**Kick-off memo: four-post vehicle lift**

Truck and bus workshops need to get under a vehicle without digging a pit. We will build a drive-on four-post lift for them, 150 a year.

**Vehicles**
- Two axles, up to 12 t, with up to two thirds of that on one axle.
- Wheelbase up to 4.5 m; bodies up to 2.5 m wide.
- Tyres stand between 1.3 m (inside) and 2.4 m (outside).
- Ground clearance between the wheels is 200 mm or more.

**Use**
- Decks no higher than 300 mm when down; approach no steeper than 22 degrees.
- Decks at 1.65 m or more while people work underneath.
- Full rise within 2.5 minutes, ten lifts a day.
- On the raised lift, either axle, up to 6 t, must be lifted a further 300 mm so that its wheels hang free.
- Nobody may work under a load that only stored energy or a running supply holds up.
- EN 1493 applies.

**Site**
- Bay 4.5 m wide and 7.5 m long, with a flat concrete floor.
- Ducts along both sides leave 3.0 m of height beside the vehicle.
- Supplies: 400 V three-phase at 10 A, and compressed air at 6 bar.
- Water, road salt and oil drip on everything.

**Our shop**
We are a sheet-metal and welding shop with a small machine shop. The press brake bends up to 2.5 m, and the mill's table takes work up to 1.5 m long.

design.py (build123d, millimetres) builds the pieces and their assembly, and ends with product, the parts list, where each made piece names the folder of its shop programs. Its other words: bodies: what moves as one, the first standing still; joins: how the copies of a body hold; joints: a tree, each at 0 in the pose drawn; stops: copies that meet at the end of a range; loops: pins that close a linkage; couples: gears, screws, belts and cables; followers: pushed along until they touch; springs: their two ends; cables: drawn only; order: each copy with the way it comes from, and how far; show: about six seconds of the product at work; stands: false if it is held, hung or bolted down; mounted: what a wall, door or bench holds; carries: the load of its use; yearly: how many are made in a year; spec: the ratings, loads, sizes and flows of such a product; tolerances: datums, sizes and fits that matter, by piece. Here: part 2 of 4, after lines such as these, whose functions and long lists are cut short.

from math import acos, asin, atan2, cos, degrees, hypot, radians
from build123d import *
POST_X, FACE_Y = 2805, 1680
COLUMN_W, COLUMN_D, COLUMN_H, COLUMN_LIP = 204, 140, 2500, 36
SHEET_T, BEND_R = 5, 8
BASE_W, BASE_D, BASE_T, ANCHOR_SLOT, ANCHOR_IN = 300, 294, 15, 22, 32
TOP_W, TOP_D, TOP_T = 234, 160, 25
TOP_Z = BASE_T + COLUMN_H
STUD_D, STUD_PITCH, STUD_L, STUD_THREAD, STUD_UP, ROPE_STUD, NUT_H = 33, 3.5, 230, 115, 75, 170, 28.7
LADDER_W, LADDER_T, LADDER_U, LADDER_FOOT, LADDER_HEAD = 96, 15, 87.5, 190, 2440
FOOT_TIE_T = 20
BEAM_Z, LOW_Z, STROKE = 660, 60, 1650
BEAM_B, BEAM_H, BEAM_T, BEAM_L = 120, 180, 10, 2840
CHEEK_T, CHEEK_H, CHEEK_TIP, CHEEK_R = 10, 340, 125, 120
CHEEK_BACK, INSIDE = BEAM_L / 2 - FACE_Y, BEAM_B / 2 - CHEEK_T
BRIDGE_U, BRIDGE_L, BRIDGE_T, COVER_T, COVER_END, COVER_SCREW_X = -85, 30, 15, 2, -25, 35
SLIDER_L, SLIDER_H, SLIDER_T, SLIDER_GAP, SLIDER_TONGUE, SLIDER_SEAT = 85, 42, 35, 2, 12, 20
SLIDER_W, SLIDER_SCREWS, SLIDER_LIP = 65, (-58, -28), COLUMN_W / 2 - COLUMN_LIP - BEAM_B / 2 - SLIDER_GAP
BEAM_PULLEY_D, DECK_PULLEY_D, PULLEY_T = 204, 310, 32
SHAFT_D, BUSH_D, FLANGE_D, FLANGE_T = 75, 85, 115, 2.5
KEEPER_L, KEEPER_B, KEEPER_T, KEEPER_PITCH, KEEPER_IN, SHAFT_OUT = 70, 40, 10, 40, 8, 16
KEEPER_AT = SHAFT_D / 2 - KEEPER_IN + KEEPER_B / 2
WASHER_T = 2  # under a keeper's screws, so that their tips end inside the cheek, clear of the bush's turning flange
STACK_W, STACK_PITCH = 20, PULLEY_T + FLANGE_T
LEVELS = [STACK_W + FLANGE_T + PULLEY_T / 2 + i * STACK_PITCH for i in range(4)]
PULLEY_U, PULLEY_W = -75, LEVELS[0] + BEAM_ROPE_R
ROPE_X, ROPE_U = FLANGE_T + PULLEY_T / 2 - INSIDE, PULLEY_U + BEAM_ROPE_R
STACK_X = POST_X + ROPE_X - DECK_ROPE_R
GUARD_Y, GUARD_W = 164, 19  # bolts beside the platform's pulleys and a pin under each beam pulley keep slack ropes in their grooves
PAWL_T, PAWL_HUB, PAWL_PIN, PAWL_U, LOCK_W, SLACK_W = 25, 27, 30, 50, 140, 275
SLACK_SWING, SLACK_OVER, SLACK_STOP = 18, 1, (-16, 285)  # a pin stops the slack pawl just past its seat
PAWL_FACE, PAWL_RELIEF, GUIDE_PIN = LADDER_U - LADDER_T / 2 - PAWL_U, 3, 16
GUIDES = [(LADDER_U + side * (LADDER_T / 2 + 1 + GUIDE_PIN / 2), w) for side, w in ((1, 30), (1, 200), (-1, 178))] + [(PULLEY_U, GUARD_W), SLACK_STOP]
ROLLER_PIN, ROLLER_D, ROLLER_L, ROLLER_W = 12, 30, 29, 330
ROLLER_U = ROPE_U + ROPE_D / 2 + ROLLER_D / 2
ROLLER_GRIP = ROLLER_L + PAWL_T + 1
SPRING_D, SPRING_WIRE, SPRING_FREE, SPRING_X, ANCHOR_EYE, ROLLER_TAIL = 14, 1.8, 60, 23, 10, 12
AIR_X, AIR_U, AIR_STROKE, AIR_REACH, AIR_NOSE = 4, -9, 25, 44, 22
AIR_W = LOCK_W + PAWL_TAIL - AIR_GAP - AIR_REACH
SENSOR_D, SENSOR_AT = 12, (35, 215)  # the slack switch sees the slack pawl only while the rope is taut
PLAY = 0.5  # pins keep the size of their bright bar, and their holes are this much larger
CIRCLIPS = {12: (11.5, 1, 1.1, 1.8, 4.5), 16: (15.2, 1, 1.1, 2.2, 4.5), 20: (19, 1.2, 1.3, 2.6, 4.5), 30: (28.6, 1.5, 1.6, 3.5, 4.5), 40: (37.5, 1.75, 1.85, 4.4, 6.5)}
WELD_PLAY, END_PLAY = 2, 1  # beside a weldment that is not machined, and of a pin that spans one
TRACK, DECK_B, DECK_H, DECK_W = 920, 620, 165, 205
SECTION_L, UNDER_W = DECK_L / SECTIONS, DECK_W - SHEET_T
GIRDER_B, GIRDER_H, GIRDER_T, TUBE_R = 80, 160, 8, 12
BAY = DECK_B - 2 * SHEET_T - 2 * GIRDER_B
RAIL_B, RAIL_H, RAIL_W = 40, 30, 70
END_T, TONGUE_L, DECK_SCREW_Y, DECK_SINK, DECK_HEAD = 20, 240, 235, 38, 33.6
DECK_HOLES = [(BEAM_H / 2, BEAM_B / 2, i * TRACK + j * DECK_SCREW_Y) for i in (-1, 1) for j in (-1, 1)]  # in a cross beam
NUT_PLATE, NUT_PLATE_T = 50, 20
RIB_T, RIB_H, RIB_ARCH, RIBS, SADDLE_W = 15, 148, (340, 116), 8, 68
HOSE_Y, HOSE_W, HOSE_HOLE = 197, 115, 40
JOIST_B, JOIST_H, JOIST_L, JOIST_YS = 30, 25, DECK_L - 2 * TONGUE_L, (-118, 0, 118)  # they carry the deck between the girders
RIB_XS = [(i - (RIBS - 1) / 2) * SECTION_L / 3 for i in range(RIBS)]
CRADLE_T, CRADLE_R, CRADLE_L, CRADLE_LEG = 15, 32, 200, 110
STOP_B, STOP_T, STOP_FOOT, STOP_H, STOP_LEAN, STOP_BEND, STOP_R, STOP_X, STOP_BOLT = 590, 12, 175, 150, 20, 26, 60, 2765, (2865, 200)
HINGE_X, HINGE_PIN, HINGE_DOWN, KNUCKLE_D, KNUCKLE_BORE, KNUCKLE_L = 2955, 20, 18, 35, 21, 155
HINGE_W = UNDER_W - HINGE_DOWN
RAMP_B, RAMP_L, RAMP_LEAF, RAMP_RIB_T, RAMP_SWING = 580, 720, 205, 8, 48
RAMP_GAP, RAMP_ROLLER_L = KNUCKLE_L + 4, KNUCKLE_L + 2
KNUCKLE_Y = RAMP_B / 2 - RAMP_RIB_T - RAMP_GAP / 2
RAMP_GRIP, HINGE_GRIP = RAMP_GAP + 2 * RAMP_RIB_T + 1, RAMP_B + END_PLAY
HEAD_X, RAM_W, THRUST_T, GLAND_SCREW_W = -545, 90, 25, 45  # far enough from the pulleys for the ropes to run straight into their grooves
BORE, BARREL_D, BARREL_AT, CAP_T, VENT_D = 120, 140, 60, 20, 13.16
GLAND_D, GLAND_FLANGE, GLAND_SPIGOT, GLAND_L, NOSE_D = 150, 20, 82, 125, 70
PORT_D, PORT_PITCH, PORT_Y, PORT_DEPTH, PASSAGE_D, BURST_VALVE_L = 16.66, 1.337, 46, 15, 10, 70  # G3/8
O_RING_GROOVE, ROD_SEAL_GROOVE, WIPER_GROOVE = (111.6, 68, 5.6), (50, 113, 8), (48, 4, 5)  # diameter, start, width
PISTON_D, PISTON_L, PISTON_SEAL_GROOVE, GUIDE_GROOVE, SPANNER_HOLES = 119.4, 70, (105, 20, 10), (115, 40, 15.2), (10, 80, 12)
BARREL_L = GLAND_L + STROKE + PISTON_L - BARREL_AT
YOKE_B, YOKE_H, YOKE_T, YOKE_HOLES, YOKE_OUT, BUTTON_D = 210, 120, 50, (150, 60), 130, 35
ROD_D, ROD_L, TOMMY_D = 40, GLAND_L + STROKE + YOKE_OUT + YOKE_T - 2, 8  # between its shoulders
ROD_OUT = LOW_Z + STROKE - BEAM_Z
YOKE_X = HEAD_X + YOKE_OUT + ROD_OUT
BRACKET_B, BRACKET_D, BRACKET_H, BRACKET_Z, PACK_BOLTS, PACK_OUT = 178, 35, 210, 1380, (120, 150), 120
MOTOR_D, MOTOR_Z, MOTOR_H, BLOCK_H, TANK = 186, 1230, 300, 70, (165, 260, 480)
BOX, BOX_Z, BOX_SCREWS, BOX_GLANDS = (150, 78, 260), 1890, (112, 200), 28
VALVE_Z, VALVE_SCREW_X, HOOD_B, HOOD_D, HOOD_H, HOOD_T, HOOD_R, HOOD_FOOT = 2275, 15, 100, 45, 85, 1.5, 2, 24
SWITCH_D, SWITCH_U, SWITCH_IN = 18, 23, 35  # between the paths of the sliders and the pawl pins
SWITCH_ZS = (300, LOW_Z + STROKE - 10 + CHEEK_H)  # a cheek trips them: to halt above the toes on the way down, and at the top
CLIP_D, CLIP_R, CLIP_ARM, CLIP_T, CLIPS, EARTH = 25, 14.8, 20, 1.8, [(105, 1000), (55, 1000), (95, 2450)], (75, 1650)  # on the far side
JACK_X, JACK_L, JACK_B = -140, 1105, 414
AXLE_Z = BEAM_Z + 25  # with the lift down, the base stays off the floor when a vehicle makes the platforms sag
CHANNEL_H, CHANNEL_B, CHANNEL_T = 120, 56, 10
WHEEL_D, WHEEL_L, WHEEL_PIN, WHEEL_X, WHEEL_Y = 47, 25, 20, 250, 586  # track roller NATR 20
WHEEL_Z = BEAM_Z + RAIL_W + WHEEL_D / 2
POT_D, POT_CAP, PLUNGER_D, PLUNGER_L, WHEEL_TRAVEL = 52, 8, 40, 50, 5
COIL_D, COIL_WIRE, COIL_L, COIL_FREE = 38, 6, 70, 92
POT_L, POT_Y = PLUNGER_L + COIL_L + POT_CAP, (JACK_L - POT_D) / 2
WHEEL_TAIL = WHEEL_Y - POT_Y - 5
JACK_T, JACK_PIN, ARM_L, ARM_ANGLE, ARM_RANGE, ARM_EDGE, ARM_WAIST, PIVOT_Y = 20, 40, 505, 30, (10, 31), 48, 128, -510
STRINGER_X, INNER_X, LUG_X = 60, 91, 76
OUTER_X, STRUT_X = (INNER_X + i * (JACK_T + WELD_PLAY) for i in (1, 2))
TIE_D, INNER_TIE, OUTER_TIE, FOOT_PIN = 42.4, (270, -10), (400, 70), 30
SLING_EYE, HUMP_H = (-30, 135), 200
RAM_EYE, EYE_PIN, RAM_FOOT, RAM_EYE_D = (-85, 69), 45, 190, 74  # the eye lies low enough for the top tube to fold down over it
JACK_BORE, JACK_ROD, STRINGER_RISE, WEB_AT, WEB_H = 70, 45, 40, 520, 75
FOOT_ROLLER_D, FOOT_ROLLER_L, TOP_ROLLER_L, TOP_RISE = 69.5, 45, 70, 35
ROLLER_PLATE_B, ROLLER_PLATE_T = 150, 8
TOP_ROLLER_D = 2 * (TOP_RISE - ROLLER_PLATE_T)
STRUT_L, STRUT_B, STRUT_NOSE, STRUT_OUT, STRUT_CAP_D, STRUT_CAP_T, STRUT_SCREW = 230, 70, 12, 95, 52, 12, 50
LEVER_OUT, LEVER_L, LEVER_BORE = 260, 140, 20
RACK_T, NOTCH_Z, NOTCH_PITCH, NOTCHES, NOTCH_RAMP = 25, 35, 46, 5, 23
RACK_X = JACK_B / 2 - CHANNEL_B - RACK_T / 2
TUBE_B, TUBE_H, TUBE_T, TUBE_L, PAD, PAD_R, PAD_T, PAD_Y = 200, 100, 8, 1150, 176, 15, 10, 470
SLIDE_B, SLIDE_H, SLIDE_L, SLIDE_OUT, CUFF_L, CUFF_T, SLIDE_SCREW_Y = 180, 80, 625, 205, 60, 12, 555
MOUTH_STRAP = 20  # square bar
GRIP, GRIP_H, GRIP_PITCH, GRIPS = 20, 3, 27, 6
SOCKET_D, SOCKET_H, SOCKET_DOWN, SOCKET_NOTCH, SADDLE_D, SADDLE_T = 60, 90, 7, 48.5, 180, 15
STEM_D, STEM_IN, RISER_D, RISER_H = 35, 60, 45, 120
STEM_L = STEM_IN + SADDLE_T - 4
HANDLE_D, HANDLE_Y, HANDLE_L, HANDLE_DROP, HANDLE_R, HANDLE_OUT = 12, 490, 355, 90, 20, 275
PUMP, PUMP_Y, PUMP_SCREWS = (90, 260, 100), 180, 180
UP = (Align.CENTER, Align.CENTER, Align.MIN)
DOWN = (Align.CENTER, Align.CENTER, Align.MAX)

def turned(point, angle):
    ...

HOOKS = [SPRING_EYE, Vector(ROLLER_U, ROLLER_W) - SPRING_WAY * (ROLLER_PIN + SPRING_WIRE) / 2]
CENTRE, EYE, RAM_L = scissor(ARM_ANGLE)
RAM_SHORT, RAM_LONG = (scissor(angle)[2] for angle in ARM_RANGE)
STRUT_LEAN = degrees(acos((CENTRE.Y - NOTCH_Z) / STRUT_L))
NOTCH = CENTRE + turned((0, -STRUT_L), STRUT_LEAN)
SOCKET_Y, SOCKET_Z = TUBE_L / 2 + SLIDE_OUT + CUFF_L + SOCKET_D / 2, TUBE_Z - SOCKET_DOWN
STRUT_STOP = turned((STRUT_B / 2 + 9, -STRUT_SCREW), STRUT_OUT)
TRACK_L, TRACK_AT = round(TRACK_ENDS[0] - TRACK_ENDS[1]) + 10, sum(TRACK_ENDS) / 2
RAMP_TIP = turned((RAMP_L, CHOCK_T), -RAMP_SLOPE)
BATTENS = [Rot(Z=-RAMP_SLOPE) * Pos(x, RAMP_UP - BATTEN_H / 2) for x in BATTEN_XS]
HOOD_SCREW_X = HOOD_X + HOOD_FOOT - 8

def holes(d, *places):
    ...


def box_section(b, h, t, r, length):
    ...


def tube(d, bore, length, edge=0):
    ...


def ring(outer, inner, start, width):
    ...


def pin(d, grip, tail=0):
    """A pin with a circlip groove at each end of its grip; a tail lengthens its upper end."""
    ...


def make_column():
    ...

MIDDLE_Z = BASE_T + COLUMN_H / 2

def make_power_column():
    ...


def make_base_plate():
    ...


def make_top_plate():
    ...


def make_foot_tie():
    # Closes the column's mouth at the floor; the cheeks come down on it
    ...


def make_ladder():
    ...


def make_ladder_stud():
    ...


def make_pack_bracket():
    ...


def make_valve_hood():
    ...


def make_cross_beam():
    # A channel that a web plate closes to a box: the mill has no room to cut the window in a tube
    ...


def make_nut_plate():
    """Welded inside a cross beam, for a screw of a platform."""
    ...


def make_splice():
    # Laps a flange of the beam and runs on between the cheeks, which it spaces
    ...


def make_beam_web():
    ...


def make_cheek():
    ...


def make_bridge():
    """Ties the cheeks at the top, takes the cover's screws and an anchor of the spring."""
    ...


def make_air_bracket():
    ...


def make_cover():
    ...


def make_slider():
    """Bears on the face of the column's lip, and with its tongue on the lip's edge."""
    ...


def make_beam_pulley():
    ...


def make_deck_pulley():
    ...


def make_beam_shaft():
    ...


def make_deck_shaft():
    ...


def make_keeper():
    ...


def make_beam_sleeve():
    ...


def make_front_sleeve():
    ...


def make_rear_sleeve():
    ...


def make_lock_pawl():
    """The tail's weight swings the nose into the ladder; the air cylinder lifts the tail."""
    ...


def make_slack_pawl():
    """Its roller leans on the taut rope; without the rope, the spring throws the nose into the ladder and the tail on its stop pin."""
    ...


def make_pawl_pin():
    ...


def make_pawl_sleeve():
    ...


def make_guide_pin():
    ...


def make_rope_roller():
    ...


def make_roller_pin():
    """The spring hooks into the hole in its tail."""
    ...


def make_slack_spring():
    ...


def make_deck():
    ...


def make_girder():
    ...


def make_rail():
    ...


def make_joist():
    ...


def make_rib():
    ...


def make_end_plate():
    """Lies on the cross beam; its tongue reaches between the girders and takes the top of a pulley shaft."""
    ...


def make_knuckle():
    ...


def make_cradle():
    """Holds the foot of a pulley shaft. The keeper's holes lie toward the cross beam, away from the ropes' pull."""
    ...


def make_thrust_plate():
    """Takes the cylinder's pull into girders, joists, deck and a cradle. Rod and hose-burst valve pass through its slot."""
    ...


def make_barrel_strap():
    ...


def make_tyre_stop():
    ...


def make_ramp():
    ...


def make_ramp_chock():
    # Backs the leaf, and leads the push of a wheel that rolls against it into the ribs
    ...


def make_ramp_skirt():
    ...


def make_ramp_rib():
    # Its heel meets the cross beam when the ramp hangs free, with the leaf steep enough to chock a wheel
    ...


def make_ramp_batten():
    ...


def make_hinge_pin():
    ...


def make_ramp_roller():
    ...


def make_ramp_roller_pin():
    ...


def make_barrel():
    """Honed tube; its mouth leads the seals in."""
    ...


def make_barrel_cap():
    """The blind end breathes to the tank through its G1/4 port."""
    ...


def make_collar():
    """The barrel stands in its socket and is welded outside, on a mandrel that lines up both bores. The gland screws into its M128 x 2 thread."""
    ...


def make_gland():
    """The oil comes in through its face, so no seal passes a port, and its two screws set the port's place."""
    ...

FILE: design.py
POT_HOLE = (WHEEL_PIN + WHEEL_TRAVEL + 3, (PLUNGER_L + WHEEL_TRAVEL) / 2)  # diameter, height

def make_spring_pot():
    with BuildPart() as part:
        Cylinder(POT_D / 2, POT_L, align=UP)
        chamfer(part.edges().filter_by(GeomType.CIRCLE), 1)
        Hole((PLUNGER_D + PLAY) / 2, POT_L - POT_CAP)
        with Locations(Location((0, 0, POT_HOLE[1]), (0, 90, 0))):
            Cylinder(POT_HOLE[0] / 2, POT_D, align=UP, mode=Mode.SUBTRACT)
    return part.part


def make_plunger():
    """A set screw from below holds the wheel's axle in it."""
    with BuildPart() as part:
        add(plain_pin(PLUNGER_D, PLUNGER_L))
        with Locations(Rot(Y=90)):
            Hole(WHEEL_PIN / 2 + 0.05)
        Cylinder(5, PLUNGER_L, align=DOWN, mode=Mode.SUBTRACT)
    return part.part


def make_wheel_spring():
    return tube(COIL_D, COIL_D - 2 * COIL_WIRE, COIL_L)


def make_stringer():
    with BuildPart() as part:
        with BuildSketch():
            Rectangle(JACK_L, CHANNEL_H)
            with Locations((PIVOT_Y + RAM_FOOT, CHANNEL_H / 2)):  # deeper where the ram stands on it
                Polygon((-150, 0), (260, 0), (120, STRINGER_RISE), (-70, STRINGER_RISE), align=None)
            with Locations((PIVOT_Y + TRACK_AT, 0)):  # guides the foot axle
                SlotCenterToCenter(TRACK_L, FOOT_PIN + 1, mode=Mode.SUBTRACT)
            add([holes(JACK_PIN + PLAY, (PIVOT_Y, 0), (PIVOT_Y + RAM_FOOT, 0)),
                 holes(9, *[(PUMP_Y + i * PUMP_SCREWS / 2, 0) for i in (-1, 1)])], mode=Mode.SUBTRACT)
        extrude(amount=JACK_T / 2, both=True)
    return part.part


def make_rack():
    """Closes a channel to a box. A foot roller runs in its slot; a lock strut ratchets up the ramps of its notches and stands against their upright backs."""
    r, top, first = STRUT_NOSE + 0.1, CHANNEL_H / 2, PIVOT_Y + NOTCH.X
    last, tips, land = first + (NOTCHES - 1) * NOTCH_PITCH, NOTCH_Z - 2, NOTCH_Z + 7
    with BuildPart() as part:
        with BuildSketch():
            Rectangle(JACK_L, CHANNEL_H)
            Polygon((first - 100, top), (first - 60, tips), (last, tips), (last, land), (last + 55, land), (last + 85, top), align=None, mode=Mode.SUBTRACT)
            with Locations([(first + i * NOTCH_PITCH, NOTCH_Z + 0.1) for i in range(NOTCHES)]):
                Circle(r, mode=Mode.SUBTRACT)
                Polygon(turned((0, -r), -NOTCH_RAMP), (r, 0), (r, r), turned((-NOTCH_PITCH, -r), -NOTCH_RAMP), align=None, mode=Mode.SUBTRACT)
            with Locations((PIVOT_Y + TRACK_AT, 0)):
                SlotCenterToCenter(TRACK_L, FOOT_ROLLER_D + PLAY, mode=Mode.SUBTRACT)
            add(holes(JACK_PIN + PLAY, (PIVOT_Y, 0), (PIVOT_Y + RAM_FOOT, 0)), mode=Mode.SUBTRACT)
        extrude(amount=RACK_T / 2, both=True)
    return part.part


WEB_B = RACK_X - STRINGER_X - (RACK_T + JACK_T) / 2


def make_base_web():
    """Shares the load between a stringer and a rack."""
    with BuildPart() as part:
        Box(WEB_B, WEB_H, JACK_T)
    return part.part


def make_inner_arm():
    with BuildPart() as part:
        with BuildSketch():
            with BuildLine(mode=Mode.PRIVATE) as rim:
                for x, r in ((-ARM_L, 40), (0, ARM_WAIST / 2), (ARM_L, TOP_RISE - 3)):
                    CenterArc((x, 0), r, 0, 360)
            make_hull(rim.edges())
            add(holes(JACK_PIN + PLAY, (-ARM_L, 0), (0, 0), (ARM_L, 0)), mode=Mode.SUBTRACT)
        extrude(amount=JACK_T / 2, both=True)
    return part.part


def make_outer_arm():
    """The jack is slung by the holes in the humps when it is set on its rails."""
    with BuildPart() as part:
        with BuildSketch() as flat:
            Polygon((-ARM_L - 42, -ARM_EDGE), (ARM_L + 42, -ARM_EDGE), (ARM_L + 42, 40), (130, HUMP_H - 5), (-40, HUMP_H), (-150, 125), (-ARM_L - 42, 40), align=None)
            fillet(flat.vertices(), 40)
            add([holes(JACK_PIN + PLAY, (-ARM_L, 0), (0, 0), SLING_EYE), holes(EYE_PIN + PLAY, RAM_EYE),
                 holes(FOOT_PIN + PLAY, (ARM_L, 0)), holes(12, STRUT_STOP)], mode=Mode.SUBTRACT)
        extrude(amount=JACK_T / 2, both=True)
        with Locations(Location((ARM_L, -ARM_EDGE, 0), (90, 0, 0))):  # set screw of the foot axle
            Hole(5, ARM_EDGE)
    return part.part


def make_inner_tie():
    return tube(TIE_D, TIE_D - 8, 2 * INNER_X - JACK_T)


def make_outer_tie():
    return tube(TIE_D, TIE_D - 8, 2 * OUTER_X - JACK_T)


def make_arm_spacer():
    return tube(54, 42, INNER_X - STRINGER_X - JACK_T - 1.5)


def make_lock_strut():
    """Falls into the rack by its weight as soon as the release lever is let go; its stop keeps it from going over the top."""
    with BuildPart() as part:
        with BuildSketch():
            flank = [(STRUT_NOSE, -STRUT_L), (STRUT_NOSE, 50 - STRUT_L), (STRUT_B / 2, -STRUT_B), (STRUT_B / 2, 0)]
            Polygon(*flank, *[(-x, y) for x, y in reversed(flank)], align=None)
            add([holes(STRUT_B, (0, 0)), holes(2 * STRUT_NOSE, (0, -STRUT_L))])
            add([holes(JACK_PIN + PLAY, (0, 0)), holes(8, (0, -STRUT_SCREW))], mode=Mode.SUBTRACT)
        extrude(amount=JACK_T / 2, both=True)
    return part.part


def make_strut_cap():
    """Screwed on a strut and set on the release lever; it also shuts the centre pin in."""
    with BuildPart() as part:
        with BuildSketch():
            SlotCenterPoint((0, -STRUT_SCREW / 2), (0, 0), 30)
            Circle(STRUT_CAP_D / 2)
            add([holes(HANDLE_D + 0.2, (0, 0)), holes(9, (0, -STRUT_SCREW))], mode=Mode.SUBTRACT)
        extrude(amount=STRUT_CAP_T / 2, both=True)
        with Locations(Rot(X=-90)):
            Cylinder(3, STRUT_CAP_D, align=UP, mode=Mode.SUBTRACT)
    return part.part


CENTRE_GRIP, ARM_GRIP = (2 * x + JACK_T for x in (STRUT_X, OUTER_X))
BASE_GRIP, RAM_GRIP, PIVOT_GRIP, TOP_GRIP = (width + END_PLAY for width in (JACK_B, 2 * STRINGER_X + JACK_T, ARM_GRIP, 2 * INNER_X + JACK_T))


def make_base_pin():
    return pin(JACK_PIN, BASE_GRIP)


def make_ram_pin():
    return pin(JACK_PIN, RAM_GRIP)


def plain_pin(d, length):
    with BuildPart() as part:
        Cylinder(d / 2, length)
        chamfer(part.edges().filter_by(GeomType.CIRCLE), 1)
    return part.part

def make_eye_pin():
    """Flush with the arms; a set screw holds it in the ram's eye."""
    return plain_pin(EYE_PIN, ARM_GRIP - 1)


def make_centre_pin():
    """The release lever passes through it, free of the load."""
    return tube(JACK_PIN, LEVER_BORE, CENTRE_GRIP - 1, 1)


def make_arm_pin():
    return pin(JACK_PIN, PIVOT_GRIP)


def make_top_axle():
    return pin(JACK_PIN, TOP_GRIP)

def make_foot_axle():
    return plain_pin(FOOT_PIN, JACK_B - 2 * CHANNEL_T - 2)


def make_foot_roller():
    return tube(FOOT_ROLLER_D, FOOT_PIN + 0.2, FOOT_ROLLER_L, 1)


def make_roller_spacer():
    return tube(38, 31, (JACK_B - ARM_GRIP) / 2 - CHANNEL_T - FOOT_ROLLER_L - 1.5)


def make_top_roller():
    return tube(TOP_ROLLER_D, JACK_PIN + 0.2, TOP_ROLLER_L, 1)


def make_wheel_axle():
    """Its tail ends inside the plunger."""
    return pin(WHEEL_PIN, WHEEL_L, WHEEL_TAIL)


def bent_rod(length, drop):
    with BuildPart() as part:
        with BuildLine():
            FilletPolyline((-length, 0, 0), (0, 0, 0), (0, 0, -drop), radius=HANDLE_R)
        with BuildSketch(Plane.YZ.offset(-length)):
            Circle(HANDLE_D / 2)
        sweep()
    return part.part


def make_handle():
    return bent_rod(HANDLE_L, HANDLE_DROP)


LEVER_SHAFT = LEVER_OUT + CENTRE_GRIP / 2 + STRUT_CAP_T + 2


def make_release_lever():
    # Held up by hand, outside the base, it keeps both struts out while the jack comes down
    return bent_rod(LEVER_SHAFT, LEVER_L)


def make_top_tube():
    with BuildPart() as part:
        add(box_section(TUBE_B, TUBE_H, TUBE_T, TUBE_R, TUBE_L))
        with Locations([Location((-TUBE_B / 2, 0, i * SLIDE_SCREW_Y), (0, 90, 0)) for i in (-1, 1)]):
            Hole(4, TUBE_T + 1)
    return part.part


def make_mouth_strap():
    """Welded under a mouth of the top tube, where the drawn-out extension bears."""
    with BuildPart() as part:
        Box(MOUTH_STRAP, MOUTH_STRAP, TUBE_B)
    return part.part


def make_roller_plate():
    """Spreads the load of the top rollers over the tube's wall."""
    with BuildPart() as part:
        Box(TRACK_L + 100, ROLLER_PLATE_B, ROLLER_PLATE_T)
    return part.part


def hanging_plate(length, slot, rise):
    """Hangs under the top tube, with a hole or a slot for a pin."""
    with BuildPart() as part:
        with BuildSketch() as flat:
            with Locations((0, rise)):
                Rectangle(length + 80, rise + 40, align=(Align.CENTER, Align.MAX))
            fillet(flat.vertices().group_by(Axis.Y)[0], 30)
            SlotCenterToCenter(length, slot, mode=Mode.SUBTRACT) if length else Circle(slot / 2, mode=Mode.SUBTRACT)
        extrude(amount=JACK_T / 2, both=True)
    return part.part


def make_top_lug():
    return hanging_plate(0, JACK_PIN + PLAY, TOP_RISE)


def make_top_track():
    return hanging_plate(TRACK_L, JACK_PIN + 0.6, TOP_RISE - ROLLER_PLATE_T)


SLIDE_Y = TUBE_L / 2 + SLIDE_OUT + CUFF_L - SLIDE_L / 2
SLOT_AT, SLIDE_SLOT = SLIDE_SCREW_Y + SLIDE_OUT / 2 - SLIDE_Y, (SLIDE_OUT + 8, 14)


def make_extension():
    with BuildPart() as part:
        add(box_section(SLIDE_B, SLIDE_H, TUBE_T, TUBE_R, SLIDE_L))
        with BuildSketch(Plane.YZ.offset(SLIDE_B / 2)):  # the stop screw runs in this slot
            with Locations((0, SLOT_AT)):
                SlotOverall(*SLIDE_SLOT, rotation=90)
        extrude(amount=-TUBE_T, mode=Mode.SUBTRACT)
    return part.part


def make_cuff():
    return box_section(TUBE_B, TUBE_H, TUBE_T, TUBE_R, CUFF_L)


def make_cuff_plate():
    """The socket stands in its notch, and is welded along three sides."""
    with BuildPart() as part:
        with BuildSketch():
            RectangleRounded(TUBE_B, TUBE_H, TUBE_R)
            with Locations((0, -SOCKET_DOWN)):
                Rectangle(SOCKET_NOTCH, TUBE_H, align=(Align.CENTER, Align.MIN), mode=Mode.SUBTRACT)
        extrude(amount=CUFF_T / 2, both=True)
    return part.part


def make_socket():
    return tube(SOCKET_D, STEM_D + PLAY, SOCKET_H, 1)


def make_saddle_riser():
    """Drops into the socket and takes the saddle. Without it the saddle sits on the socket; both lift out for driving over."""
    with BuildPart() as part:
        Cylinder(RISER_D / 2, RISER_H, align=UP)
        Cylinder(STEM_D / 2, STEM_IN, align=DOWN)
        ends = part.edges().sort_by(Axis.Z)
        chamfer([ends[0], ends[-1]], 1)
        with Locations((0, 0, RISER_H)):
            Hole((STEM_D + PLAY) / 2, STEM_IN + 2)
    return part.part


def make_saddle_stem():
    """Welded into the plate from above, under the pad."""
    return plain_pin(STEM_D, STEM_L)


def make_saddle_plate():
    return tube(SADDLE_D, STEM_D + 0.2, SADDLE_T)


def make_saddle_pad():
    with BuildPart() as part:
        Cylinder(SADDLE_D / 2, PAD_T)
    return part.part


def make_square_pad():
    with BuildPart() as part:
        with BuildSketch():
            RectangleRounded(PAD, PAD, PAD_R)
        extrude(amount=PAD_T - GRIP_H, taper=2)
        with BuildSketch(Plane.XY.offset(PAD_T - GRIP_H)):
            with GridLocations(GRIP_PITCH, GRIP_PITCH, GRIPS, GRIPS):
                Rectangle(GRIP, GRIP)
        extrude(amount=GRIP_H, taper=30)
    return part.part


# ---------------------------------------------------------------- bought parts

def make_circlip(d):
    # Without its lugs
    groove, t, _, width, _ = CIRCLIPS[d]
    with BuildPart() as part:
        with BuildSketch():
            Circle(groove / 2 + width)
            Circle(groove / 2, mode=Mode.SUBTRACT)
            Rectangle(width, d, align=(Align.CENTER, Align.MAX), mode=Mode.SUBTRACT)
        extrude(amount=t)
    return part.part


def make_u_cup(inner, outer, height):
    """A lip seal, open toward +z; its lips stand 0.5 into the faces that they seal."""
    r, w = inner / 2, (outer - inner) / 2
    with BuildPart() as part:
        with BuildSketch(Plane.XZ):
            Polygon((r, 0), (r + w, 0), (r + w, height / 2), (r + w + 0.5, height - 1), (r + 0.75 * w, height), (r + w / 2, height / 2),
                    (r + w / 4, height), (r - 0.5, height - 1), (r, height / 2), align=None)
        revolve(axis=Axis.Z)
    return part.part


def make_guide_ring():
    with BuildPart() as part:
        add(ring(BORE - 0.1, GUIDE_GROOVE[0], GUIDE_GROOVE[1] + 0.1, 15))
        Box(3, BORE, 2 * PISTON_L, align=(Align.CENTER, Align.MIN, Align.CENTER), mode=Mode.SUBTRACT)
    return part.part


def hexagon(flats, height):
    with BuildPart(mode=Mode.PRIVATE) as part:
        with BuildSketch():
            RegularPolygon(flats / 2, 6, major_radius=False)
        extrude(amount=height)
    return part.part


def make_nut(d, flats, height):
    with BuildPart() as part:
        add(hexagon(flats, height))
        Hole(d / 2)
    return part.part


def make_pack_nut():
    """With a nylon insert."""
    with BuildPart() as part:
        add(hexagon(13, 6.8))
        Cylinder(5.8, 9.2, align=UP)
        Hole(4)
    return part.part


def make_keeper_washer():
    return tube(20, 10.5, WASHER_T)


def make_bolt(d, length, flats, head):
    with BuildPart() as part:
        add(hexagon(flats, head))
        Cylinder(d / 2, length, align=DOWN)
    return part.part


def make_screw(d, length, head_d, head, key, kind="cap"):
    """A socket screw with a cap, button or countersunk head."""
    with BuildPart() as part:
        Cylinder(d / 2, length, align=DOWN)
        if kind == "countersunk":
            Cone(d / 2, head_d / 2, head, align=DOWN)
        else:
            Cylinder(head_d / 2, head, align=UP)
            fillet(part.edges().sort_by(Axis.Z)[-1], head * (0.8 if kind == "button" else 0.1))
        add(Pos(Z=(0 if kind == "countersunk" else head) - head / 2) * hexagon(key, head), mode=Mode.SUBTRACT)
    return part.part


def make_shoulder_screw():
    with BuildPart() as part:
        add(Pos(Z=SLIDER_SEAT) * make_screw(8, SLIDER_SEAT, 13, 5.5, 4))
        Cylinder(3, 11, align=DOWN)
    return part.part


def make_set_screw(d, length, key):
    with BuildPart() as part:
        Cylinder(d / 2, length, align=DOWN)
        add(Pos(Z=-key) * hexagon(key, key), mode=Mode.SUBTRACT)
    return part.part


def make_spring_anchor():
    with BuildPart() as part:
        Cylinder(2.5, 8, align=DOWN)
        add(hexagon(8, 3))
        Box(3, 8, ANCHOR_EYE + 3.5, align=UP)
        with Locations(Location((0, 0, ANCHOR_EYE), (0, 90, 0))):
            Hole(1.25)
    return part.part


def make_bush():
    with BuildPart() as part:
        Cylinder(BUSH_D / 2 + 0.04, PULLEY_T)  # s6, for an H7 bore
        with Locations((0, 0, -PULLEY_T / 2)):
            Cylinder(FLANGE_D / 2, FLANGE_T, align=DOWN)
        Hole(SHAFT_D / 2)
    return part.part


def make_rope_end(sleeve, head_d, head):
    """A terminal swaged on the rope: a button, or a threaded stud."""
    with BuildPart() as part:
        Cylinder(BUTTON_D / 2, sleeve, align=DOWN)
        Cylinder(head_d / 2, head, align=UP)
    return part.part


def make_air_cylinder():
    """ISO 6432, 20 x 25, with an M22 x 1.5 nose."""
    with BuildPart() as part:
        Cylinder(21.3 / 2, 85, align=DOWN)
        with Locations((0, 0, -8), (0, 0, -77)):
            Cylinder(13.5, 16)
        Cylinder(AIR_NOSE / 2, 20, align=UP)
        with Locations(Location((0, 0, -96), (0, 90, 0))):
            Cylinder(11, 16)
            Box(22, 14, 16, align=(Align.MAX, Align.CENTER, Align.CENTER))
            Hole(4)
        with Locations((0, 0, -42.5)):
            Cylinder(10, 53, mode=Mode.SUBTRACT)
        Hole(4.1, 21)
    return part.part


def make_air_rod():
    with BuildPart() as part:
        with Locations((0, 0, -69)):
            Cylinder(9.9, 53 - AIR_STROKE, align=UP)
            Cylinder(4, 69 + AIR_REACH, align=UP)
        chamfer(part.edges().sort_by(Axis.Z)[-1], 0.75)
    return part.part


def make_pack_motor():
    with BuildPart() as part:
        Cylinder(MOTOR_D / 2 - 12, MOTOR_H - 20, align=UP)
        with Locations((0, 0, 115)), PolarLocations(MOTOR_D / 2 - 8, 24):
            Box(16, 5, 190)
        with Locations((0, 0, MOTOR_H)):
            Cylinder(MOTOR_D / 2, 90, align=DOWN)  # fan cowl
        chamfer(part.edges().sort_by(Axis.Z)[-1], 15)
        add(ring(90, 40, MOTOR_H - 15, 15), mode=Mode.SUBTRACT)
        with Locations((0, -125, 120)):
            Box(105, 100, 170)  # terminal box
        with Locations((0, PACK_OUT - 5, BRACKET_Z - MOTOR_Z)):
            Box(160, 10, 190)  # foot
            with Locations((0, -25, -10)):
                Box(70, 50, 130)
            with Locations(Plane.XZ), GridLocations(*PACK_BOLTS, 2, 2):
                Hole(4.5, 5)
        Box(140, 140, BLOCK_H - 20, align=DOWN)  # valve block
        Cylinder(65, BLOCK_H, align=DOWN)
        Cylinder(55, BLOCK_H + 30, align=DOWN)  # the pump reaches into the tank
        with Locations(Location((-40, -70, -25), (90, 0, 0))):
            Cylinder(20, 85, align=UP)  # coil of the lowering valve
        with Locations(Location((70, -30, -25), (0, 90, 0)), Location((70, 30, -25), (0, 90, 0))):
            add(hexagon(24, 22))  # relief and check valves
    return part.part


def make_pack_tank():
    with BuildPart() as part:
        with BuildSketch():
            with Locations((0, 12)):
                RectangleRounded(TANK[0], TANK[1], 8)
        extrude(amount=-TANK[2])
        with Locations((45, -94)):
            Cylinder(18, 18, align=UP)  # filler cap
        Cylinder(55, 30, align=DOWN, mode=Mode.SUBTRACT)
    return part.part


def make_control_box():
    with BuildPart() as part:
        with BuildSketch(Plane.XZ):
            RectangleRounded(BOX[0], BOX[2], 12)
        extrude(amount=BOX[1])
        with BuildSketch(Plane.XZ.offset(BOX[1] - 22)):  # the lid's seam
            Rectangle(BOX[0], BOX[2])
            RectangleRounded(BOX[0] - 3, BOX[2] - 3, 11, mode=Mode.SUBTRACT)
        extrude(amount=1.5, mode=Mode.SUBTRACT)
        with Locations(Plane.XZ), GridLocations(*BOX_SCREWS, 2, 2):
            Hole(3, 18)
    return part.part


def make_controls():
    """UP, LOCK and DOWN buttons, main switch, the PASS button for the rest of the way down from the low switch, and cable glands."""
    with BuildPart() as part:
        with Locations(Plane.XZ.offset(BOX[1])):
            with Locations((-42, 75), (-42, 25), (-42, -25)):
                Cylinder(14, 12, align=UP)
            with Locations((12, -72)):
                Cylinder(30, 10, align=UP)
                Box(12, 56, 28, align=UP)
        with Locations(Location((-BOX[0] / 2, -30, -25), (0, -90, 0))):
            Cylinder(14, 12, align=UP)
        for turn, count in ((0, 3), (180, 5)):
            with Locations(Location((0, -30, 0), (0, turn, 0)) * Pos(Z=BOX[2] / 2)), GridLocations(BOX_GLANDS, 0, count, 1):
                add(hexagon(22, 18))
    return part.part


def make_air_valve():
    with BuildPart() as part:
        Box(80, 32, 27, align=(Align.CENTER, Align.MAX, Align.CENTER))
        with Locations(Plane.XZ), GridLocations(2 * VALVE_SCREW_X, 0, 2, 1):
            Hole(2.5, 13)
    return part.part


def make_proximity_switch(d, length, screwed_in, flats):
    with BuildPart() as part:
        with Locations((0, 0, -screwed_in)):
            Cylinder(d / 2, length, align=UP)
        add(hexagon(flats, 4))  # its lock nut
    return part.part


def make_hose_clip():
    # Band and rubber lining as one
    loop = Location((0, 0, CLIP_R), (90, 0, 0))
    with BuildPart() as part:
        Box(CLIP_ARM + 6, 12, CLIP_T, align=(Align.MIN, Align.CENTER, Align.MIN))
        with Locations(loop):
            Cylinder(CLIP_R, 12)
            Hole(CLIP_D / 2)
        with Locations((CLIP_ARM, 0)):
            Hole(2.65)
    return part.part


def make_earth_terminal():
    with BuildPart() as part:
        with BuildSketch():
            Circle(4.75)
            Rectangle(9, 3.4, align=(Align.MIN, Align.CENTER))
            Circle(2.65, mode=Mode.SUBTRACT)
        extrude(amount=0.8)
        with Locations(Location((6.5, 0, 2), (0, 90, 0))):
            Cylinder(2, 5, align=UP)
    return part.part


def make_burst_valve():
    """The hose screws into its side."""
    with BuildPart() as part:
        add(hexagon(27, BURST_VALVE_L))
        Cylinder(PORT_D / 2, 12, align=DOWN)
        with Locations((0, 0, BURST_VALVE_L - 15)):
            Cylinder(4, 2 * BURST_VALVE_L, align=DOWN, mode=Mode.SUBTRACT)
            with Locations(Rot(X=-90)):
                Cylinder(5, 27, align=UP, mode=Mode.SUBTRACT)
    return part.part


def make_grommet():
    with BuildPart() as part:
        Cylinder(HOSE_HOLE / 2 + 0.2, THRUST_T, align=DOWN)
        Cylinder(HOSE_HOLE / 2 + 4, 3, align=UP)
        Hole(16)
    return part.part


def make_wheel():
    return tube(WHEEL_D, 30.2, WHEEL_L - 1)


def make_wheel_hub():
    return tube(30, WHEEL_PIN, WHEEL_L)


def make_jack_ram():
    with BuildPart() as part:
        Cylinder(RAM_EYE_D / 2, 2 * STRINGER_X - JACK_T - WELD_PLAY)
        with Locations(Rot(Y=90)):
            with Locations((0, 0, 25)):
                Cylinder(JACK_BORE / 2 + 9, 222, align=UP)
            with Locations((0, 0, 45)):
                Cylinder(JACK_BORE / 2, 35 + RAM_LONG - RAM_SHORT, align=UP, mode=Mode.SUBTRACT)
                Cylinder(JACK_ROD / 2 + 0.1, RAM_SHORT, align=UP, mode=Mode.SUBTRACT)
        Hole((JACK_PIN + 0.2) / 2)
    return part.part


def make_jack_rod():
    with BuildPart() as part:
        Cylinder(RAM_EYE_D / 2, 2 * (INNER_X - WELD_PLAY) - JACK_T)
        with Locations(Rot(Y=90)):
            with Locations((0, 0, 45 - RAM_SHORT)):
                Cylinder(JACK_BORE / 2 - 0.1, 35, align=UP)
                Cylinder(JACK_ROD / 2, RAM_SHORT - 45, align=UP)
            Cylinder(5, RAM_EYE_D, align=UP, mode=Mode.SUBTRACT)
        Hole((EYE_PIN + 0.2) / 2)
    return part.part


def make_jack_pump():
    with BuildPart() as part:
        Box(*PUMP)
        fillet(part.edges().filter_by(Axis.Y), 10)
        with Locations((0, -80, PUMP[2] / 2)):
            Cylinder(7, 20, align=UP)  # coupler for the shop's air hose and its pendant
        with Locations(Plane.YZ.offset(-PUMP[0] / 2)), GridLocations(PUMP_SCREWS, 0, 2, 1):
            Hole(4, 18)
    return part.part


# ---------------------------------------------------------------- places

X, Y, Z = Vector(1, 0, 0), Vector(0, 1, 0), Vector(0, 0, 1)
SIDES = (-1, 1)
CORNERS = [(1, -1), (1, 1), (-1, -1), (-1, 1)]  # the power column comes first
POWER = CORNERS[0]
BACK_Y = -FACE_Y - COLUMN_D
PACK_Y = BACK_Y - BRACKET_D - PACK_OUT
STACKS = [(1, level) for level in LEVELS] + [(-1, level) for level in LEVELS[:2]]


def put(point, z=Z, x=None):
    """A place whose z axis points along z."""
    return Plane(point, x_dir=x or (Y if abs(z.X) > 0.5 else X), z_dir=z).location


def post(c, x, u, z):
    return Vector(c[0] * (POST_X + x), c[1] * (FACE_Y + u), z)


def end(c, x, u, w):
    return post(c, x, u, BEAM_Z + w)


def hook(c, k):
    return end(c, SPRING_X, HOOKS[k].X, HOOKS[k].Y)


def deck(side, x, y, w):
    return Vector(x, side * TRACK + y, BEAM_Z + w)


def hinge(side, y, point=Vector()):
    return deck(side, -HINGE_X - point.X, y, HINGE_W + point.Y)


def jack(x, point):
    return Vector(JACK_X + x, PIVOT_Y + Vector(point).X, AXLE_Z + Vector(point).Y)


def pot(i, side, z):
    return Vector(JACK_X + i * WHEEL_X, side * POT_Y, WHEEL_Z + z)


def edgewise(point, way=1, angle=0):
    """A plate that stands upright in a plane of y and z."""
    return put(point, way * X, way * Y) * Rot(Z=angle)


def clips(places, grip):
    return [place * turn * Pos(Z=grip / 2 + 0.25) for place in places for turn in (Rot(Y=180), Rot())]


FOOT_ROLLER, TOP_ROLLER, TOP_PIVOT = (2 * CENTRE.X, 0), CENTRE * 2, (0, 2 * CENTRE.Y)
RAM_WAY = (EYE - Vector(RAM_FOOT, 0)).normalized()
RAM_ANGLE = degrees(atan2(RAM_WAY.Y, RAM_WAY.X))
PISTON_X = HEAD_X - GLAND_L - STROKE + ROD_OUT
WHEELS = [(i, s) for s in SIDES for i in SIDES]
BULKHEADS = [x - RIB_T / 2 for x in RIB_XS] + [HEAD_X]
GROMMETS = [(x, i * HOSE_Y) for i in SIDES for x in BULKHEADS]
SPLICES = [BEAM_H / 2 + i * (BEAM_H - 3 * BEAM_T) / 2 for i in SIDES]

if __name__ == "__main__":
    guide_pins = [edgewise(end(c, 0, u, w)) for c in CORNERS for u, w in GUIDES]
    pawl_pins = [edgewise(end(c, 0, PAWL_U, w)) for c in CORNERS for w in (LOCK_W, SLACK_W)]
    roller_pins = [edgewise(end(c, (PAWL_T - ROLLER_GRIP) / 2, ROLLER_U, ROLLER_W), c[0]) for c in CORNERS]
    hinge_pins = [put(hinge(s, 0), Y) for s in SIDES]
    ramp_pins = [put(hinge(s, i * KNUCKLE_Y, RAMP_TIP), Y) for s in SIDES for i in SIDES]
    base_pin, ram_pin, arm_pin, top_axle = (edgewise(jack(0, point)) for point in ((0, 0), (RAM_FOOT, 0), TOP_PIVOT, TOP_ROLLER))

    strut_caps = [edgewise(jack(i * (CENTRE_GRIP + STRUT_CAP_T) / 2, CENTRE), 1, STRUT_LEAN) for i in SIDES]
    hose_clips = [put(post(POWER, -COLUMN_W / 2, u, z), -X) for u, z in CLIPS]
    earth = put(post(POWER, -COLUMN_W / 2, *EARTH), -X, Z)
    wheel_axles = [put((JACK_X + i * WHEEL_X, s * WHEEL_Y, WHEEL_Z), -s * Y) for i, s in WHEELS]
    plungers = [put(pot(i, s, 0), Z, s * Y) for i, s in WHEELS]

    beam_pulleys = [edgewise(end(c, ROPE_X, PULLEY_U, PULLEY_W), c[0]) for c in CORNERS]
    deck_pulleys = [put(deck(-1, e * STACK_X, 0, level)) for e, level in STACKS]
    beam_shafts = [edgewise(end(c, -c[0] * BEAM_B / 2, PULLEY_U, PULLEY_W)) for c in CORNERS]
    deck_shafts = [put(deck(-1, e * STACK_X, 0, STACK_W - CRADLE_T), Z, -e * Y) for e in (1, -1)]
    keepers = [place * Pos(0, KEEPER_AT, -KEEPER_T / 2) for place in beam_shafts + deck_shafts]
    keeper_seats = [place * Pos(i * KEEPER_PITCH / 2, 0, -KEEPER_T / 2) * Rot(X=180) for place in keepers for i in SIDES]
    sliders = [put(end(c, c[0] * i * BEAM_B / 2, 0, SLIDER_W), i * X, c[1] * Y) for c in CORNERS for i in SIDES]
    cradles = [put(deck(-1, x, 0, STACK_W - CRADLE_T), e * X, e * Y) for e, x in ((1, STACK_X), (-1, -STACK_X), (1, HEAD_X + THRUST_T + CRADLE_L / 2))]
    head, piston = put(deck(-1, HEAD_X, 0, RAM_W), -X, -Z), put(deck(-1, PISTON_X, 0, RAM_W), -X)
    yoke_top = put(deck(-1, YOKE_X + YOKE_T / 2, 0, RAM_W + YOKE_H / 2), Z, Y)
    pack = Pos(POST_X, PACK_Y, MOTOR_Z)
    saddle_z = SOCKET_Z + SOCKET_H + RISER_H

    column, base_plate, top_plate, foot_tie, ladder, ladder_stud = make_column(), make_base_plate(), make_top_plate(), make_foot_tie(), make_ladder(), make_ladder_stud()
    cheek, bridge, air_bracket, cover, slider, keeper = make_cheek(), make_bridge(), make_air_bracket(), make_cover(), make_slider(), make_keeper()
    beam_pulley, deck_pulley, bush, beam_shaft, beam_sleeve = make_beam_pulley(), make_deck_pulley(), make_bush(), make_beam_shaft(), make_beam_sleeve()
    lock_pawl, slack_pawl, pawl_pin, pawl_sleeve, guide_pin = make_lock_pawl(), make_slack_pawl(), make_pawl_pin(), make_pawl_sleeve(), make_guide_pin()
    deck_sheet, girder, rib, end_plate, knuckle, ramp = make_deck(), make_girder(), make_rib(), make_end_plate(), make_knuckle(), make_ramp()
    shoulder_screw = make_shoulder_screw()
    nut, circlip = make_nut(STUD_D, 50, NUT_H), {d: make_circlip(d) for d in CIRCLIPS}
    keeper_screw, button_m5 = make_screw(10, 20, 16, 10, 8), make_screw(5, 8, 9.5, 2.75, 3, "button")

    assembly = Compound(children=[
        put(post(POWER, 0, 0, MIDDLE_Z), Z, -X) * make_power_column(),  # Power column-1
        *[put(post(c, 0, 0, MIDDLE_Z), Z, c[1] * X) * column for c in CORNERS[1:]],  # Column
        *[put(post(c, 0, COLUMN_D / 2, BASE_T / 2)) * base_plate for c in CORNERS],  # Base plate
        *[put(post(c, 0, 0, TOP_Z + TOP_T / 2), c[0] * c[1] * Z, c[0] * X) * top_plate for c in CORNERS],  # Top plate
        *[put(post(c, 0, FOOT_TIE_T / 2, (BASE_T + LOW_Z) / 2), Y) * foot_tie for c in CORNERS],  # Foot tie
        *[put(post(c, 0, LADDER_U, 0), -Y) * ladder for c in CORNERS],  # Ladder
        *[put(post(c, 0, LADDER_U, TOP_Z + STUD_UP)) * ladder_stud for c in CORNERS],  # Ladder stud
        *[put(post(c, 0, LADDER_U, z)) * nut for c in CORNERS for z in (TOP_Z - NUT_H, TOP_Z + TOP_T)],  # Ladder nut
        *[put(post(c, ROPE_X, ROPE_U, TOP_Z - 100)) * make_rope_end(120, STUD_D, ROPE_STUD) for c in CORNERS],  # Rope stud
        *[put(post(c, ROPE_X, ROPE_U, z)) * nut for c in CORNERS for z in (TOP_Z - NUT_H, TOP_Z + TOP_T)],  # Rope nut

        Pos(POST_X, BACK_Y - BRACKET_D, BRACKET_Z) * make_pack_bracket(),  # Pack bracket-1
        pack * make_pack_motor(),  # Pack motor-1
        pack * Pos(Z=-BLOCK_H) * make_pack_tank(),  # Pack tank-1
        *[put((POST_X, BACK_Y - BRACKET_D - 10, BRACKET_Z), -Y) * at * make_bolt(8, 25, 13, 5.3) for at in GridLocations(*PACK_BOLTS, 2, 2)],  # Pack bolt
        *[put((POST_X, BACK_Y - BRACKET_D + SHEET_T, BRACKET_Z), Y) * at * make_pack_nut() for at in GridLocations(*PACK_BOLTS, 2, 2)],  # Pack nut
        Pos(POST_X, BACK_Y, BOX_Z) * make_control_box(),  # Control box-1
        Pos(POST_X, BACK_Y, BOX_Z) * make_controls(),  # Controls-1
        *[put((POST_X, BACK_Y + SHEET_T, BOX_Z), Y) * at * make_screw(6, 20, 10.5, 3.3, 4, "button") for at in GridLocations(*BOX_SCREWS, 2, 2)],  # Box screw
        Pos(POST_X, BACK_Y, VALVE_Z) * make_air_valve(),  # Air valve-1
        *[put((POST_X + i * VALVE_SCREW_X, BACK_Y + SHEET_T, VALVE_Z), Y) * make_screw(5, 16, 9.5, 2.75, 3, "button") for i in SIDES],  # Valve screw
        Pos(POST_X, BACK_Y - HOOD_D, VALVE_Z) * make_valve_hood(),  # Valve hood-1
        *[put((POST_X + i * HOOD_SCREW_X, BACK_Y - HOOD_T, VALVE_Z), -Y) * button_m5 for i in SIDES],  # Hood screw, thread lock
        *[put(post(POWER, -COLUMN_W / 2, SWITCH_U, z), -X) * make_proximity_switch(SWITCH_D, 60, SWITCH_IN, 24) for z in SWITCH_ZS],  # Limit switch
        *[place * make_hose_clip() for place in hose_clips],  # Hose clip
        *[place * Pos(CLIP_ARM, 0, CLIP_T) * button_m5 for place in hose_clips],  # Clip screw, thread lock
        earth * make_earth_terminal(),  # Earth terminal-1
        earth * Pos(Z=0.8) * button_m5,  # Earth screw-1

        *[put((e * (POST_X + BEAM_B / 2), 0, BEAM_Z + BEAM_H / 2), -e * Y, Z) * make_cross_beam() for e in (1, -1)],  # Cross beam
        *[edgewise((e * (POST_X - INSIDE - BEAM_T / 2), 0, BEAM_Z + BEAM_H / 2)) * make_beam_web() for e in (1, -1)],  # Beam web
        *[Pos(e * POST_X, y, BEAM_Z + BEAM_H - BEAM_T - NUT_PLATE_T / 2) * make_nut_plate() for e in (1, -1) for _, _, y in DECK_HOLES],  # Nut plate
        *[edgewise(end(c, c[0] * i * (INSIDE + CHEEK_T / 2), 0, 0), c[1]) * cheek for c in CORNERS for i in SIDES],  # Cheek
        *[Pos(end(c, 0, CHEEK_BACK, w)) * make_splice() for c in CORNERS for w in SPLICES],  # Splice
        *[put(end(c, 0, BRIDGE_U, CHEEK_H - BRIDGE_T / 2), c[0] * c[1] * Z, c[0] * X) * bridge for c in CORNERS],  # Bridge
        *[put(end(c, AIR_X, AIR_U, AIR_W + CHEEK_T / 2), Z, c[0] * X) * air_bracket for c in CORNERS],  # Air bracket
        *[edgewise(end(c, 0, 0, 0), c[1]) * cover for c in CORNERS],  # Cover
        *[put(end(c, i * COVER_SCREW_X, BRIDGE_U, CHEEK_H + COVER_T)) * make_screw(6, 12, 10.5, 3.3, 4, "button") for c in CORNERS for i in SIDES],  # Cover screw, thread lock
        *[place * slider for place in sliders],  # Slider
        *[place * Pos(X=u) * shoulder_screw for place in sliders for u in SLIDER_SCREWS],  # Slider screw
        *[place * beam_pulley for place in beam_pulleys],  # Beam pulley
        *[place * deck_pulley for place in deck_pulleys],  # Deck pulley
        *[place * bush for place in beam_pulleys + deck_pulleys],  # Bush
        *[place * beam_shaft for place in beam_shafts],  # Beam shaft
        *[place * make_deck_shaft() for place in deck_shafts],  # Deck shaft
        *[place * Pos(Z=PULLEY_T / 2 + 0.5) * beam_sleeve for place in beam_pulleys],  # Beam sleeve
        deck_pulleys[3] * Pos(Z=PULLEY_T / 2) * make_front_sleeve(),  # Front sleeve-1
        deck_pulleys[5] * Pos(Z=PULLEY_T / 2) * make_rear_sleeve(),  # Rear sleeve-1
        *[place * keeper for place in keepers],  # Keeper
        *[place * make_keeper_washer() for place in keeper_seats],  # Keeper washer
        *[place * Pos(Z=WASHER_T) * keeper_screw for place in keeper_seats],  # Keeper screw, thread lock
        *[put(deck(-1, e * STACK_X, i * GUARD_Y, STACK_W - CRADLE_T), -Z) * make_bolt(12, 160, 18, 7.5) for e in (1, -1) for i in SIDES],  # Rope guard, thread lock
        *[edgewise(end(c, 0, PAWL_U, LOCK_W), c[1]) * lock_pawl for c in CORNERS],  # Lock pawl
        *[edgewise(end(c, 0, PAWL_U, SLACK_W), c[1], -SLACK_SWING) * slack_pawl for c in CORNERS],  # Slack pawl
        *[place * pawl_pin for place in pawl_pins],  # Pawl pin
        *[place * circlip[PAWL_PIN] for place in clips(pawl_pins, BEAM_B)],  # Pawl clip
        *[place * pawl_sleeve for place in clips(pawl_pins, PAWL_T)],  # Pawl sleeve
        *[place * guide_pin for place in guide_pins],  # Guide pin
        *[place * circlip[GUIDE_PIN] for place in clips(guide_pins, BEAM_B)],  # Guide clip
        *[place * make_roller_pin() for place in roller_pins],  # Roller pin
        *[place * circlip[ROLLER_PIN] for place in clips(roller_pins, ROLLER_GRIP)],  # Roller clip
        *[place * Pos(Z=0.5 - ROLLER_GRIP / 2) * make_rope_roller() for place in roller_pins],  # Rope roller
        *[put(hook(c, 0), c[1] * Y) * Pos(Z=-ANCHOR_EYE) * make_spring_anchor() for c in CORNERS],  # Spring anchor
        *[put(hook(c, 0), (hook(c, 1) - hook(c, 0)).normalized()) * make_slack_spring() for c in CORNERS],  # Slack spring
        *[put(end(c, AIR_X, AIR_U, AIR_W)) * make_air_cylinder() for c in CORNERS],  # Air cylinder
        *[put(end(c, AIR_X, AIR_U, AIR_W)) * make_air_rod() for c in CORNERS],  # Air rod
        *[put(end(c, AIR_X, AIR_U, AIR_W + CHEEK_T), Z, Y) * make_nut(AIR_NOSE, 32, 8) for c in CORNERS],  # Air nut
        *[put(end(c, INSIDE, *SENSOR_AT), -c[0] * X) * make_proximity_switch(SENSOR_D, 45, CHEEK_T, 17) for c in CORNERS],  # Slack switch

        *[put(deck(s, i * SECTION_L, 0, DECK_W), -s * X, s * Y) * deck_sheet for s in SIDES for i in (-1, 0, 1)],  # Deck
        *[edgewise(deck(s, 0, i * (BAY + GIRDER_B) / 2, UNDER_W - GIRDER_H / 2)) * girder for s in SIDES for i in SIDES],  # Girder
        *[edgewise(deck(s, 0, -s * (DECK_B + RAIL_B) / 2, RAIL_W - RAIL_H / 2)) * make_rail() for s in SIDES],  # Rail
        *[edgewise(deck(s, x, 0, 0)) * rib for s in SIDES for x in RIB_XS],  # Rib
        *[edgewise(deck(s, 0, y, UNDER_W - JOIST_H / 2)) * make_joist() for s in SIDES for y in JOIST_YS],  # Joist
        *[put(deck(-1, x, y, HOSE_W), -X) * make_grommet() for x, y in GROMMETS],  # Grommet
        *[put(deck(s, e * POST_X, 0, BEAM_H + END_T / 2), Z, e * X) * end_plate for s in SIDES for e in SIDES],  # End plate
        *[put(deck(s, e * HINGE_X, i * KNUCKLE_Y - KNUCKLE_L / 2, HINGE_W), Y) * knuckle for s in SIDES for e in SIDES for i in SIDES],  # Knuckle
        *[put(deck(s, e * POST_X, i * DECK_SCREW_Y, UNDER_W - (DECK_SINK - DECK_HEAD) / 2)) * make_screw(16, 45, DECK_HEAD, 8.8, 10, "countersunk") for s in SIDES for e in SIDES for i in SIDES],  # Deck screw
        *[place * make_cradle() for place in cradles],  # Cradle
        edgewise(deck(-1, HEAD_X + THRUST_T / 2, 0, 0)) * make_thrust_plate(),  # Thrust plate-1
        edgewise(deck(-1, RIB_XS[1] + RIB_T, 0, 0)) * make_barrel_strap(),  # Barrel strap-1
        *[put(deck(-1, RIB_XS[1] + 1.5 * RIB_T, i * HOSE_Y, SADDLE_W), X) * make_bolt(10, 30, 16, 6.4) for i in SIDES],  # Strap bolt, thread lock
        *[put(deck(s, STOP_X, 0, UNDER_W), -Y) * make_tyre_stop() for s in SIDES],  # Tyre stop
        *[put(deck(s, STOP_BOLT[0], i * STOP_BOLT[1], UNDER_W + STOP_T)) * make_bolt(16, 30, 24, 10) for s in SIDES for i in SIDES],  # Stop bolt, thread lock

        *[put(hinge(s, 0), Y, -X) * ramp for s in SIDES],  # Ramp
        *[put(hinge(s, 0), Y, -X) * make_ramp_chock() for s in SIDES],  # Ramp chock
        *[put(hinge(s, i * (RAMP_B - RAMP_RIB_T) / 2), Y, -X) * make_ramp_skirt() for s in SIDES for i in SIDES],  # Ramp skirt
        *[put(hinge(s, i * (KNUCKLE_Y - (RAMP_GAP + RAMP_RIB_T) / 2)), Y, -X) * make_ramp_rib() for s in SIDES for i in SIDES],  # Ramp rib
        *[put(hinge(s, 0), Y, -X) * at * make_ramp_batten() for s in SIDES for at in BATTENS],  # Ramp batten
        *[place * make_hinge_pin() for place in hinge_pins],  # Hinge pin
        *[place * circlip[HINGE_PIN] for place in clips(hinge_pins, HINGE_GRIP)],  # Hinge clip
        *[place * Pos(Z=-RAMP_ROLLER_L / 2) * make_ramp_roller() for place in ramp_pins],  # Ramp roller

        *[place * make_ramp_roller_pin() for place in ramp_pins],  # Ramp roller pin
        *[place * circlip[ROLLER_PIN] for place in clips(ramp_pins, RAMP_GRIP)],  # Ramp clip

        head * make_gland(),  # Gland-1
        head * Pos(Z=GLAND_FLANGE) * make_collar(),  # Collar-1
        head * Pos(Z=BARREL_AT) * make_barrel(),  # Barrel-1
        head * Pos(Z=BARREL_AT + BARREL_L) * make_barrel_cap(),  # Barrel cap-1

        head * Pos(Z=O_RING_GROOVE[1] + O_RING_GROOVE[2] / 2) * Torus(57.5, 2.5),  # Gland O-ring-1
        head * Pos(Z=ROD_SEAL_GROOVE[1]) * make_u_cup(ROD_D, ROD_SEAL_GROOVE[0], 7),  # Rod seal-1
        head * ring(WIPER_GROOVE[0], ROD_D - 1, WIPER_GROOVE[1], WIPER_GROOVE[2]),  # Wiper-1
        *[put(deck(-1, HEAD_X + THRUST_T, 0, RAM_W + i * GLAND_SCREW_W), X) * make_screw(12, 45, 18, 12, 10) for i in SIDES],  # Gland screw, thread lock
        put(deck(-1, HEAD_X, PORT_Y, RAM_W), X, -Z) * make_burst_valve(),  # Burst valve-1
